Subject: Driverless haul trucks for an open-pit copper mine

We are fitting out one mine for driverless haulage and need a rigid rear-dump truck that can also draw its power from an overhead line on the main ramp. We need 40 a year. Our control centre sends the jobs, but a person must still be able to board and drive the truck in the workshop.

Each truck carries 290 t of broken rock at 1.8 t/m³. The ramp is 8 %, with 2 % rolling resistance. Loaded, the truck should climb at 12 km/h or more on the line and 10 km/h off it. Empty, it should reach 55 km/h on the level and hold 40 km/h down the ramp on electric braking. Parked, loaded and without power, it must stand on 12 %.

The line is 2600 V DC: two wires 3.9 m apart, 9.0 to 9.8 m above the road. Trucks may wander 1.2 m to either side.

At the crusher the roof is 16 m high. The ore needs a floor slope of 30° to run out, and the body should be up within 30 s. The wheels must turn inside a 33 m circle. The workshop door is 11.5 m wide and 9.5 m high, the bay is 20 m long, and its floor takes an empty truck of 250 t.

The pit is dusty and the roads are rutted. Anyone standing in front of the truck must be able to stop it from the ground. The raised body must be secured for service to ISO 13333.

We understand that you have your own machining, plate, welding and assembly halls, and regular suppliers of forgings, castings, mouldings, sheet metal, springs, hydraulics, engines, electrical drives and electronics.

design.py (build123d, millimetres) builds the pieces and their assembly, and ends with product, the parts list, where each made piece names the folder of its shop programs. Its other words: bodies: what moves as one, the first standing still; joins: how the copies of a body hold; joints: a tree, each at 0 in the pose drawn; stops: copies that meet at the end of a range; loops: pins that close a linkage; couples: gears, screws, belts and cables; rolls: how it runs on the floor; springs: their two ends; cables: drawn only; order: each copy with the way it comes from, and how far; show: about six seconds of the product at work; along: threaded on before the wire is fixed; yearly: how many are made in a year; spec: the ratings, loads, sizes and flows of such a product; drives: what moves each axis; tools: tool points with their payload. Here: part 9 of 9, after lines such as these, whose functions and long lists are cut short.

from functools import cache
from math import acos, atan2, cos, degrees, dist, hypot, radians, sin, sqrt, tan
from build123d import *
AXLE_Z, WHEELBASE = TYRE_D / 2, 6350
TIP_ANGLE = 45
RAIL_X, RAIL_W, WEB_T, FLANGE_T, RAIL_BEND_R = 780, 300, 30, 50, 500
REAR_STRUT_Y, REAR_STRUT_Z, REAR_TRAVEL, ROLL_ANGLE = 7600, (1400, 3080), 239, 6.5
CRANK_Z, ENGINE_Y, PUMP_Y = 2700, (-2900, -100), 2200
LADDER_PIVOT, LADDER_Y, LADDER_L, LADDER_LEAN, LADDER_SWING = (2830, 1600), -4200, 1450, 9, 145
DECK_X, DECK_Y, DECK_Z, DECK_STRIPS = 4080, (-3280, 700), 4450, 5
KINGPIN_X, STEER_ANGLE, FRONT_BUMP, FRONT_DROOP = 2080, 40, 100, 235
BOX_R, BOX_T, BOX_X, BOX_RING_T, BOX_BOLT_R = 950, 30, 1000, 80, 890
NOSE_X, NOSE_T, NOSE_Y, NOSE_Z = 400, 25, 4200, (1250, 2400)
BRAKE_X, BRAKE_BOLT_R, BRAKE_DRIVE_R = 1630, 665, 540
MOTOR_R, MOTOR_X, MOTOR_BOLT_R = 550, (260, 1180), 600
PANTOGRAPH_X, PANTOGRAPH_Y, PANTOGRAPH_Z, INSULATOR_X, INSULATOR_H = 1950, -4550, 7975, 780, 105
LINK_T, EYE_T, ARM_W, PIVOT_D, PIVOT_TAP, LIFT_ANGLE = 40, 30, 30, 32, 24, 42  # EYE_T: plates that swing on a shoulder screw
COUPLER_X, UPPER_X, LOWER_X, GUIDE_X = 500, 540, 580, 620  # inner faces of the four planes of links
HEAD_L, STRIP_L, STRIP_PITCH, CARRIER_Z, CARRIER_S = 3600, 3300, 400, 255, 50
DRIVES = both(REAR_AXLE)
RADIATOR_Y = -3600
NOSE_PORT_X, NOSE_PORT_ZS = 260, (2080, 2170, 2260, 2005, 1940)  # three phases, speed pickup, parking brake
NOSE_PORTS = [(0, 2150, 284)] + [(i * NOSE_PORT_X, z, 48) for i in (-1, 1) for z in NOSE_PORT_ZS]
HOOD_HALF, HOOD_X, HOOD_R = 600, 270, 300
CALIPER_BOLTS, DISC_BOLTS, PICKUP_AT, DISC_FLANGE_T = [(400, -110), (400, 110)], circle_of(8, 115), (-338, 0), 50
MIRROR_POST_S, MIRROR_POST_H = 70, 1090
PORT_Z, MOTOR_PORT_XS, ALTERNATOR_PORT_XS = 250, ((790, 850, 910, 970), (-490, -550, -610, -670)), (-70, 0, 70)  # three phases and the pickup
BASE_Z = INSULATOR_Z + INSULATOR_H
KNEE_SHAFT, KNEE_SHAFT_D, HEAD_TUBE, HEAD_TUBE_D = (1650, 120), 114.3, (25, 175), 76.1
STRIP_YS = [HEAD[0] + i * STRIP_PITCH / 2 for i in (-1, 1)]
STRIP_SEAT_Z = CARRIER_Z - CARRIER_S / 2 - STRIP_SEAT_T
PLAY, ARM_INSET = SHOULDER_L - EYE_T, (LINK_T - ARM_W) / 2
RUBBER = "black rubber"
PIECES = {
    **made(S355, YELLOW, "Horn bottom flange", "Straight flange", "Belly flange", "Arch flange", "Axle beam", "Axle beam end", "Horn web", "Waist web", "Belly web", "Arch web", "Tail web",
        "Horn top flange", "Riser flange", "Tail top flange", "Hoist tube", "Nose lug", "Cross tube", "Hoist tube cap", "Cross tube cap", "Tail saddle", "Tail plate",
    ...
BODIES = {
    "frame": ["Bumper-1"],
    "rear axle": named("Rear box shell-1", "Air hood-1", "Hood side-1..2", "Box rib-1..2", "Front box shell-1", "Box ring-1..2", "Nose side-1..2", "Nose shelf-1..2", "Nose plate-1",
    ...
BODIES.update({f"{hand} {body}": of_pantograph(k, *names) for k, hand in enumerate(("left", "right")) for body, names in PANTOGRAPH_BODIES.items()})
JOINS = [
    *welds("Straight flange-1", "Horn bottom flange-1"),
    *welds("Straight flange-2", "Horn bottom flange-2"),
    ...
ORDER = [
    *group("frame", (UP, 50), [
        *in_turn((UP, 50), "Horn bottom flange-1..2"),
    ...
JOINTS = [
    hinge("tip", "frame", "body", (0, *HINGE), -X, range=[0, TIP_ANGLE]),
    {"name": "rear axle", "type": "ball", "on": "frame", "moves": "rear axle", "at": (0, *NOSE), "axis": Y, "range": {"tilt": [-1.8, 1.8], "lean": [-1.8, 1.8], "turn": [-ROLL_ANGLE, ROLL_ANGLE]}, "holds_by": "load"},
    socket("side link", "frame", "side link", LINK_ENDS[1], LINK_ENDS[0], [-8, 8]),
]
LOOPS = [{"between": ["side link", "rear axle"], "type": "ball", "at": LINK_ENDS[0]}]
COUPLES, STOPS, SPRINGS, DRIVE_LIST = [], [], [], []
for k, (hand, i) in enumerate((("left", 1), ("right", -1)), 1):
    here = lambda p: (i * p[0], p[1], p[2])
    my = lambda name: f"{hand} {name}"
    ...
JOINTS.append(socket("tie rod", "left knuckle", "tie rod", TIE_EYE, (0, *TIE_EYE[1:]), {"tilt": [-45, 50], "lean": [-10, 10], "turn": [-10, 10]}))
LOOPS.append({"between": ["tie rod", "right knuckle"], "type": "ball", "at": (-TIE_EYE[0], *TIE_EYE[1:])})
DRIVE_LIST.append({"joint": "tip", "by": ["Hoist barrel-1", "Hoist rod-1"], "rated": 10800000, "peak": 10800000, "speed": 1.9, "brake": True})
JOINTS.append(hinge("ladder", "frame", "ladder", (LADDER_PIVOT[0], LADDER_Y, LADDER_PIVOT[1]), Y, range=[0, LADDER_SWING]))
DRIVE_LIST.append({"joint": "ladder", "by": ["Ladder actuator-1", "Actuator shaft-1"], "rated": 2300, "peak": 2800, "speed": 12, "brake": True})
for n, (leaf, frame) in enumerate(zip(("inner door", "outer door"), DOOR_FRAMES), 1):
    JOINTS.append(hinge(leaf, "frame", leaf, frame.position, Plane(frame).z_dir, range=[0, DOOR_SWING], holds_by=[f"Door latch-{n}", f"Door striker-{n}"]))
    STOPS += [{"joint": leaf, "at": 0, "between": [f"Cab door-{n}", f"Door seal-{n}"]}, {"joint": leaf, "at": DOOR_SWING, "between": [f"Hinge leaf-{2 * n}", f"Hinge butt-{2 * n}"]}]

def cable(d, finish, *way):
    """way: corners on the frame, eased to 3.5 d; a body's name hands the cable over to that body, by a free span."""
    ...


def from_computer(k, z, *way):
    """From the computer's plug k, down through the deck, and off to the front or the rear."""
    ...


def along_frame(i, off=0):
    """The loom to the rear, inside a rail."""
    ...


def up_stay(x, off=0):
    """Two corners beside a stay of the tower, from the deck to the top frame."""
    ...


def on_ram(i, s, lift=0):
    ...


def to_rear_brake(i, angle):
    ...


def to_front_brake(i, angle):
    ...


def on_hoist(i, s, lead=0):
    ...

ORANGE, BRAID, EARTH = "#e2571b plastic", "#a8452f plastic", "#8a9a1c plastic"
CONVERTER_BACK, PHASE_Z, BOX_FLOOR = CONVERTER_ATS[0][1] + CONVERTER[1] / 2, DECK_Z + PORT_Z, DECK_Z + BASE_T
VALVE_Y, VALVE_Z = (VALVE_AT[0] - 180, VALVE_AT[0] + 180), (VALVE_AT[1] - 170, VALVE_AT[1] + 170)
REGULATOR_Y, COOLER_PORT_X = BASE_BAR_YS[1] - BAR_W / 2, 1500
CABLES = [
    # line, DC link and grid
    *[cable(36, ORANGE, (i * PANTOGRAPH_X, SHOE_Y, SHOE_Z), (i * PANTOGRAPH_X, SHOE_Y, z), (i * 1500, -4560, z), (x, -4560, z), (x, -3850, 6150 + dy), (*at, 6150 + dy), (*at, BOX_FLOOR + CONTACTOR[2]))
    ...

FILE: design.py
for side_number, (hand, i) in enumerate((("left", 1), ("right", -1))):
    at = lambda *points: [(i * x, y, z) for x, y, z in points]
    up = lambda *points: [(i * PANTOGRAPH_X - x, PANTOGRAPH_Y - y, PANTOGRAPH_Z + z) for x, y, z in points]
    my, n = lambda name: f"{hand} {name}", side_number
    port_xs, hood_y = MOTOR_PORT_XS[n], WHEELBASE - HOOD_HALF
    # The motors' leads and the pantographs' hoses pass the deck's edge in the middle, well clear of both exhaust pipes.
    down = lambda k: [(port_xs[k], CONVERTER_BACK, PHASE_Z), (port_xs[k], 1180 + 60 * k, PHASE_Z),
                      *at((50 + 45 * k, 1180 + 60 * k, PHASE_Z), (50 + 45 * k, 1180 + 60 * k, 3560), (50 + 45 * k, 1700, 3560), (300 + 60 * k, 2300, 3560), (300 + 60 * k, 3000 + 170 * (k % 3), 3560))]
    nose = lambda k: ["rear axle", *at((NOSE_PORT_X, NOSE_Y - 150, NOSE_PORT_ZS[k]), (NOSE_PORT_X, NOSE_Y + 520, NOSE_PORT_ZS[k]))]
    # Hoses leave the valve block downward; those for the right side cross under the rails.
    level = lambda k: 1350 - 30 * (k + 3 * n)
    under = lambda k: [(990 + 28 * (k + 3 * n), 1900, VALVE_Z[0]), (990 + 28 * (k + 3 * n), 1900, level(k)), (i * (430 + 50 * k), 1500, level(k))]
    CABLES += [
        *[cable(36, ORANGE, *down(k), *nose(k), *at((NOSE_PORT_X, 5300, AXLE_Z + 80 * k - 40), (NOSE_PORT_X, 5590, AXLE_Z + 80 * k - 40), (540, 5590, AXLE_Z + 80 * k - 40), (540, WHEELBASE - MOTOR_R - 70, AXLE_Z + 80 * k - 40))) for k in range(3)],
        cable(10, RUBBER, *down(3), *nose(3), *at((190, 5300, 1800), (190, hood_y - 80, AXLE_Z), (190, WHEELBASE + PICKUP_AT[0] - 130, AXLE_Z), (240, WHEELBASE + PICKUP_AT[0] - 90, AXLE_Z), (240, WHEELBASE + PICKUP_AT[0] - 16, AXLE_Z))),
        # brakes
        cable(14, RUBBER, (1000 + 30 * n, 2200, VALVE_Z[0]), (1000 + 30 * n, 2200, 1700 - 20 * n), (1000 + 30 * n, 2500, 1700 - 20 * n), (i * 560, 2500, 1700 - 20 * n), *at((560, 2780, 1700), (560, 3000, 1900), (560, 3300, 1900)),
              *nose(4), *at((25, 5300, 1700), (25, WHEELBASE + 400, 1700), (180, WHEELBASE + 400, 1700), (180, WHEELBASE + 400, AXLE_Z - 75))),
        cable(12, RUBBER, "rear axle", *[(DRIVES[n] * Pos(p)).position for p in ((335, 0, 110), (335, 0, 60), (0, 335, 60), (0, 335, 110))]),
        cable(16, RUBBER, (1060 + 30 * n, 2200, VALVE_Z[0]), (1060 + 30 * n, 2200, 1740 - 25 * n), (1060 + 30 * n, 2460, 1740 - 25 * n), (i * 500, 2460, 1740 - 25 * n), *at((500, 2780, 1740), (500, 3000, 2020), (500, 3300, 2020)),
              "rear axle", *at((470, NOSE_Y, 2100), (470, 5360, AXLE_Z), (1230, 5360, AXLE_Z), (1245, 5530, AXLE_Z), (1350, 5612, AXLE_Z), (BRAKE_X + 120, 5612, AXLE_Z), (BRAKE_X + 120, WHEELBASE - 622, AXLE_Z))),
        cable(16, RUBBER, *under(2), *at((590, 1350, 1470), (990, 1200, 1470), (990, 500, 1470), (990, -650, 1440), (990, -650, 2900), (1200, -650, 3000)),
              my("knuckle"), *at((2200, -520, 2395), (2560, -520, 2395), (2560, -440, 2315))),
        # brake cooling oil: from the pump through each brake, and back to the cooler in the radiator
        cable(32, RUBBER, *at((90, 2640, CRANK_Z + 130), (90, 2640, 3020), (540, 2800, 3020), (540, 3300, 2700)), *to_rear_brake(i, -5)),
        cable(32, RUBBER, *at((COOLER_PORT_X, RADIATOR_Y + 200, 2050), (COOLER_PORT_X, -2650, 2050), (1000, -2300, 2100), (900, -1400, 2560), (850, -1000, 2560), (850, 1250, 2560), (780, 1700, 2760), (520, 2100, 3120), (520, 3300, 3120)), *to_rear_brake(i, 5)),
        cable(32, RUBBER, *at((90, 2450, CRANK_Z + 130), (90, 2450, 3030), (400, 2150, 3250), (700, 1750, 3100), (850, 1400, 2800), (850, 1250, 2630), (850, -780, 2630), (1250, -780, 2630)), my("knuckle"), *to_front_brake(i, 38)),
        cable(32, RUBBER, *at((COOLER_PORT_X, RADIATOR_Y + 200, 2170), (COOLER_PORT_X, -2650, 2170), (1080, -2300, 2220), (1080, -900, 2800), (1300, -800, 2800)), my("knuckle"), *to_front_brake(i, 53)),
        # steering, hoist and pantograph
        *[cable(28, RUBBER, *under(k), *at((430 + 50 * k, 1330, 1480), (430 + 50 * k, 900, 1480)), my("steering barrel"), on_ram(i, 220 + 110 * k, 60), on_ram(i, 220 + 110 * k)) for k in (0, 1)],
        *[cable(55, RUBBER, *(([(1020 + 100 * k, VALVE_Y[1], 2360), (1020 + 100 * k, 2380, 2360)]) if i > 0 else
                              [(1130, 1960 + 65 * k, VALVE_Z[0]), (1130, 1960 + 65 * k, 1795 + 75 * k), (1130, 2415, 1795 + 75 * k), (90 * k - 1240, 2415, 1795 + 75 * k), (90 * k - 1240, 2415, 2150)]),
                my("hoist barrel"), on_hoist(i, 400 + 200 * k, 80), on_hoist(i, 400 + 200 * k)) for k in (0, 1)],
        cable(12, RUBBER, (1040 + 30 * n, 1900, VALVE_Z[1]), (1040 + 30 * n, 1900, 3420 + 25 * n), (220 + 25 * n, 1900, 3420 + 25 * n), (220 + 25 * n, 1400, 3420 + 25 * n), (220 + 25 * n, 1400, DECK_Z + 20),
              (220 + 25 * n, 300 - 30 * n, DECK_Z + 20), (1680 + 25 * n, 300 - 30 * n, DECK_Z + 20 + 20 * n), (1680 + 25 * n, -2900, DECK_Z + 20),
              *up_stay(1140 + 25 * n, -30 * n), (1140 + 25 * n, -4480, 7330 - 130 * n), *at((2200, -4480, 7330 - 130 * n), (2200, -4480, 7700)), *up((290, 420, -200), (290, 420, -20), (290, REGULATOR_Y, -20))),
        cable(12, RUBBER, *up((360, REGULATOR_Y, -20), (360, 500, -20), (360, 500, -300)), my("lift barrel"), *up((GUIDE_X + 20, 300, -260), (GUIDE_X + 20, 300, -204))),
        # braids carry the line current round the pantograph's springs and pivots
        *[cable(18, BRAID, my(strip), *up((j * x, y, CARRIER_Z - CARRIER_S / 2), (j * x, y, STRIP_SEAT_Z)), my("head"), *up((j * x, HEAD_TUBE[0], 110), (j * x, HEAD_TUBE[0], HEAD_TUBE[1] - HEAD_TUBE_D / 2)))
          for strip, y, x in zip(("rear strip", "front strip"), STRIP_YS, (710, 745)) for j in (-1, 1)],
        *[cable(30, BRAID, my("head"), *up((j * 400, HEAD_TUBE[0], HEAD_TUBE[1] - HEAD_TUBE_D / 2), (j * 400, HEAD_TUBE[0], 80)), my("upper arm"), *up((j * 330, 300, 110), (j * 450, 340, 180), (j * (UPPER_X + ARM_INSET), 340, 180))) for j in (-1, 1)],
        *[cable(40, BRAID, my("upper arm"), *up((j * 450, 1690, 80), (j * 450, 1720, 50)), my("lower arm"), *up((j * 330, 1790, -190), (j * 100, 1790, -190), (j * 100, 1620, 0), (j * 100, 945, 38))) for j in (-1, 1)],
        *[cable(30, BRAID, my("lower arm"), *up((j * 40, 242, 11), (j * 40, 200, 8)), "frame", *up((j * 240, -50, -90), (j * 240, -150, BASE_Z + 12))) for j in (-1, 1)],
        # sensors
        cable(7, RUBBER, (1160, VALVE_Y[0] + 30, VALVE_Z[0] + 20 + 20 * n), (1200 + 20 * n, VALVE_Y[0] + 30, VALVE_Z[0] + 20 + 20 * n), (1200 + 20 * n, 1850, 1380 - 185 * n),
              *at((390, 1500, 1380 - 185 * n), (390, 1300, 1480), (390, 900, 1480)), my("steering barrel"), on_ram(i, 170, 40), on_ram(i, 170)),
        cable(7, RUBBER, *([(1070, VALVE_Y[1], 2290), (1070, 2500, 2290)] if i > 0 else [(1130, 2100, VALVE_Z[0]), (1130, 2100, 1930), (1130, 2400, 1930), (-1290, 2400, 1930), (-1290, 2400, 2150)]),
              my("hoist barrel"), on_hoist(i, 300, 80), on_hoist(i, 300)),
        from_computer(1 + n, 4165 - 20 * n, *at((2300, -2500, 4165 - 20 * n), (DECK_X + 130, -2500, 4165), (DECK_X + 130, -2950, 4255), (DECK_X + 130, DECK_Y[0] + 170, 4255))),
        from_computer(3 + n, 4085 - 10 * n, *at((2300, -2560, 4085 - 10 * n), (DECK_X + 15, -2560, 4170), (DECK_X + 15, -3000, 4400), (DECK_X + 10, DECK_Y[0] + 80, 4600), (DECK_X + 10, DECK_Y[0] + 80, DECK_Z + MIRROR_POST_H + 12))),
        from_computer(5 + n, 4010 - 10 * n, *at((1900, -1500, 4040), (KINGPIN_X, -300, 4055), (KINGPIN_X, -14, 4055))),
        from_computer(7 + n, 3850 - 10 * n, *along_frame(i), *at((480, 7350, 3150)), my("strut barrel"), *at((RAIL_X - 280, REAR_STRUT_Y, 2750), (RAIL_X - 210, REAR_STRUT_Y, 2750))),
    ]

product = {
    "name": "Trolley-assisted driverless mining haul truck, 290 t",
    "yearly": 40,
    "pieces": PIECES,
    "bodies": BODIES,
    "joins": JOINS,
    "joints": JOINTS,
    "loops": LOOPS,
    "couples": COUPLES,
    "stops": STOPS,
    "springs": SPRINGS,
    "drives": DRIVE_LIST,
    "cables": CABLES,
    "rolls": {"along": [0, -1, 0], "wheels": [["left rear wheel", "Tyre-1"], ["right rear wheel", "Tyre-2"], ["left front wheel", "Tyre-5"], ["right front wheel", "Tyre-6"]]},
    "tools": [{"on": "Floor panel-8", "at": (0, 5300, 5600), "payload_kg": 290000}],
    "order": ORDER,
    "show": [
        {"move": {"ladder": LADDER_SWING}, "seconds": 0.8},
        {"move": {"ladder": 0}, "seconds": 0.8},
        {"move": {"left pantograph": LIFT_ANGLE, "right pantograph": LIFT_ANGLE}, "seconds": 1.2},
        {"move": {"roll": 5000}, "seconds": 1.5},
        {"move": {"left pantograph": 0, "right pantograph": 0}, "seconds": 1},
        {"move": {"left kingpin.turn": 30}, "seconds": 0.8},
        {"move": {"left kingpin.turn": 0}, "seconds": 0.6},
        {"move": {"tip": TIP_ANGLE}, "seconds": 2},
        {"move": {"tip": 0}, "seconds": 1.2},
    ],
    "spec": {
        "grams": 216_000_000,  # 210 t empty and 6 t of trolley gear
        "size": [None, 17650, 8280],
        # The wheel motors' cooling air. Oil, fuel and coolant run in the hoses under "cables".
        "flows": [{"of": "air", "bar": 0.05, "in": (0, NOSE_Y - 20, NOSE_PORTS[0][1]), "out": (0, WHEELBASE + BOX_R + 3, AXLE_Z + 40), "bore": 30}],
    },
}
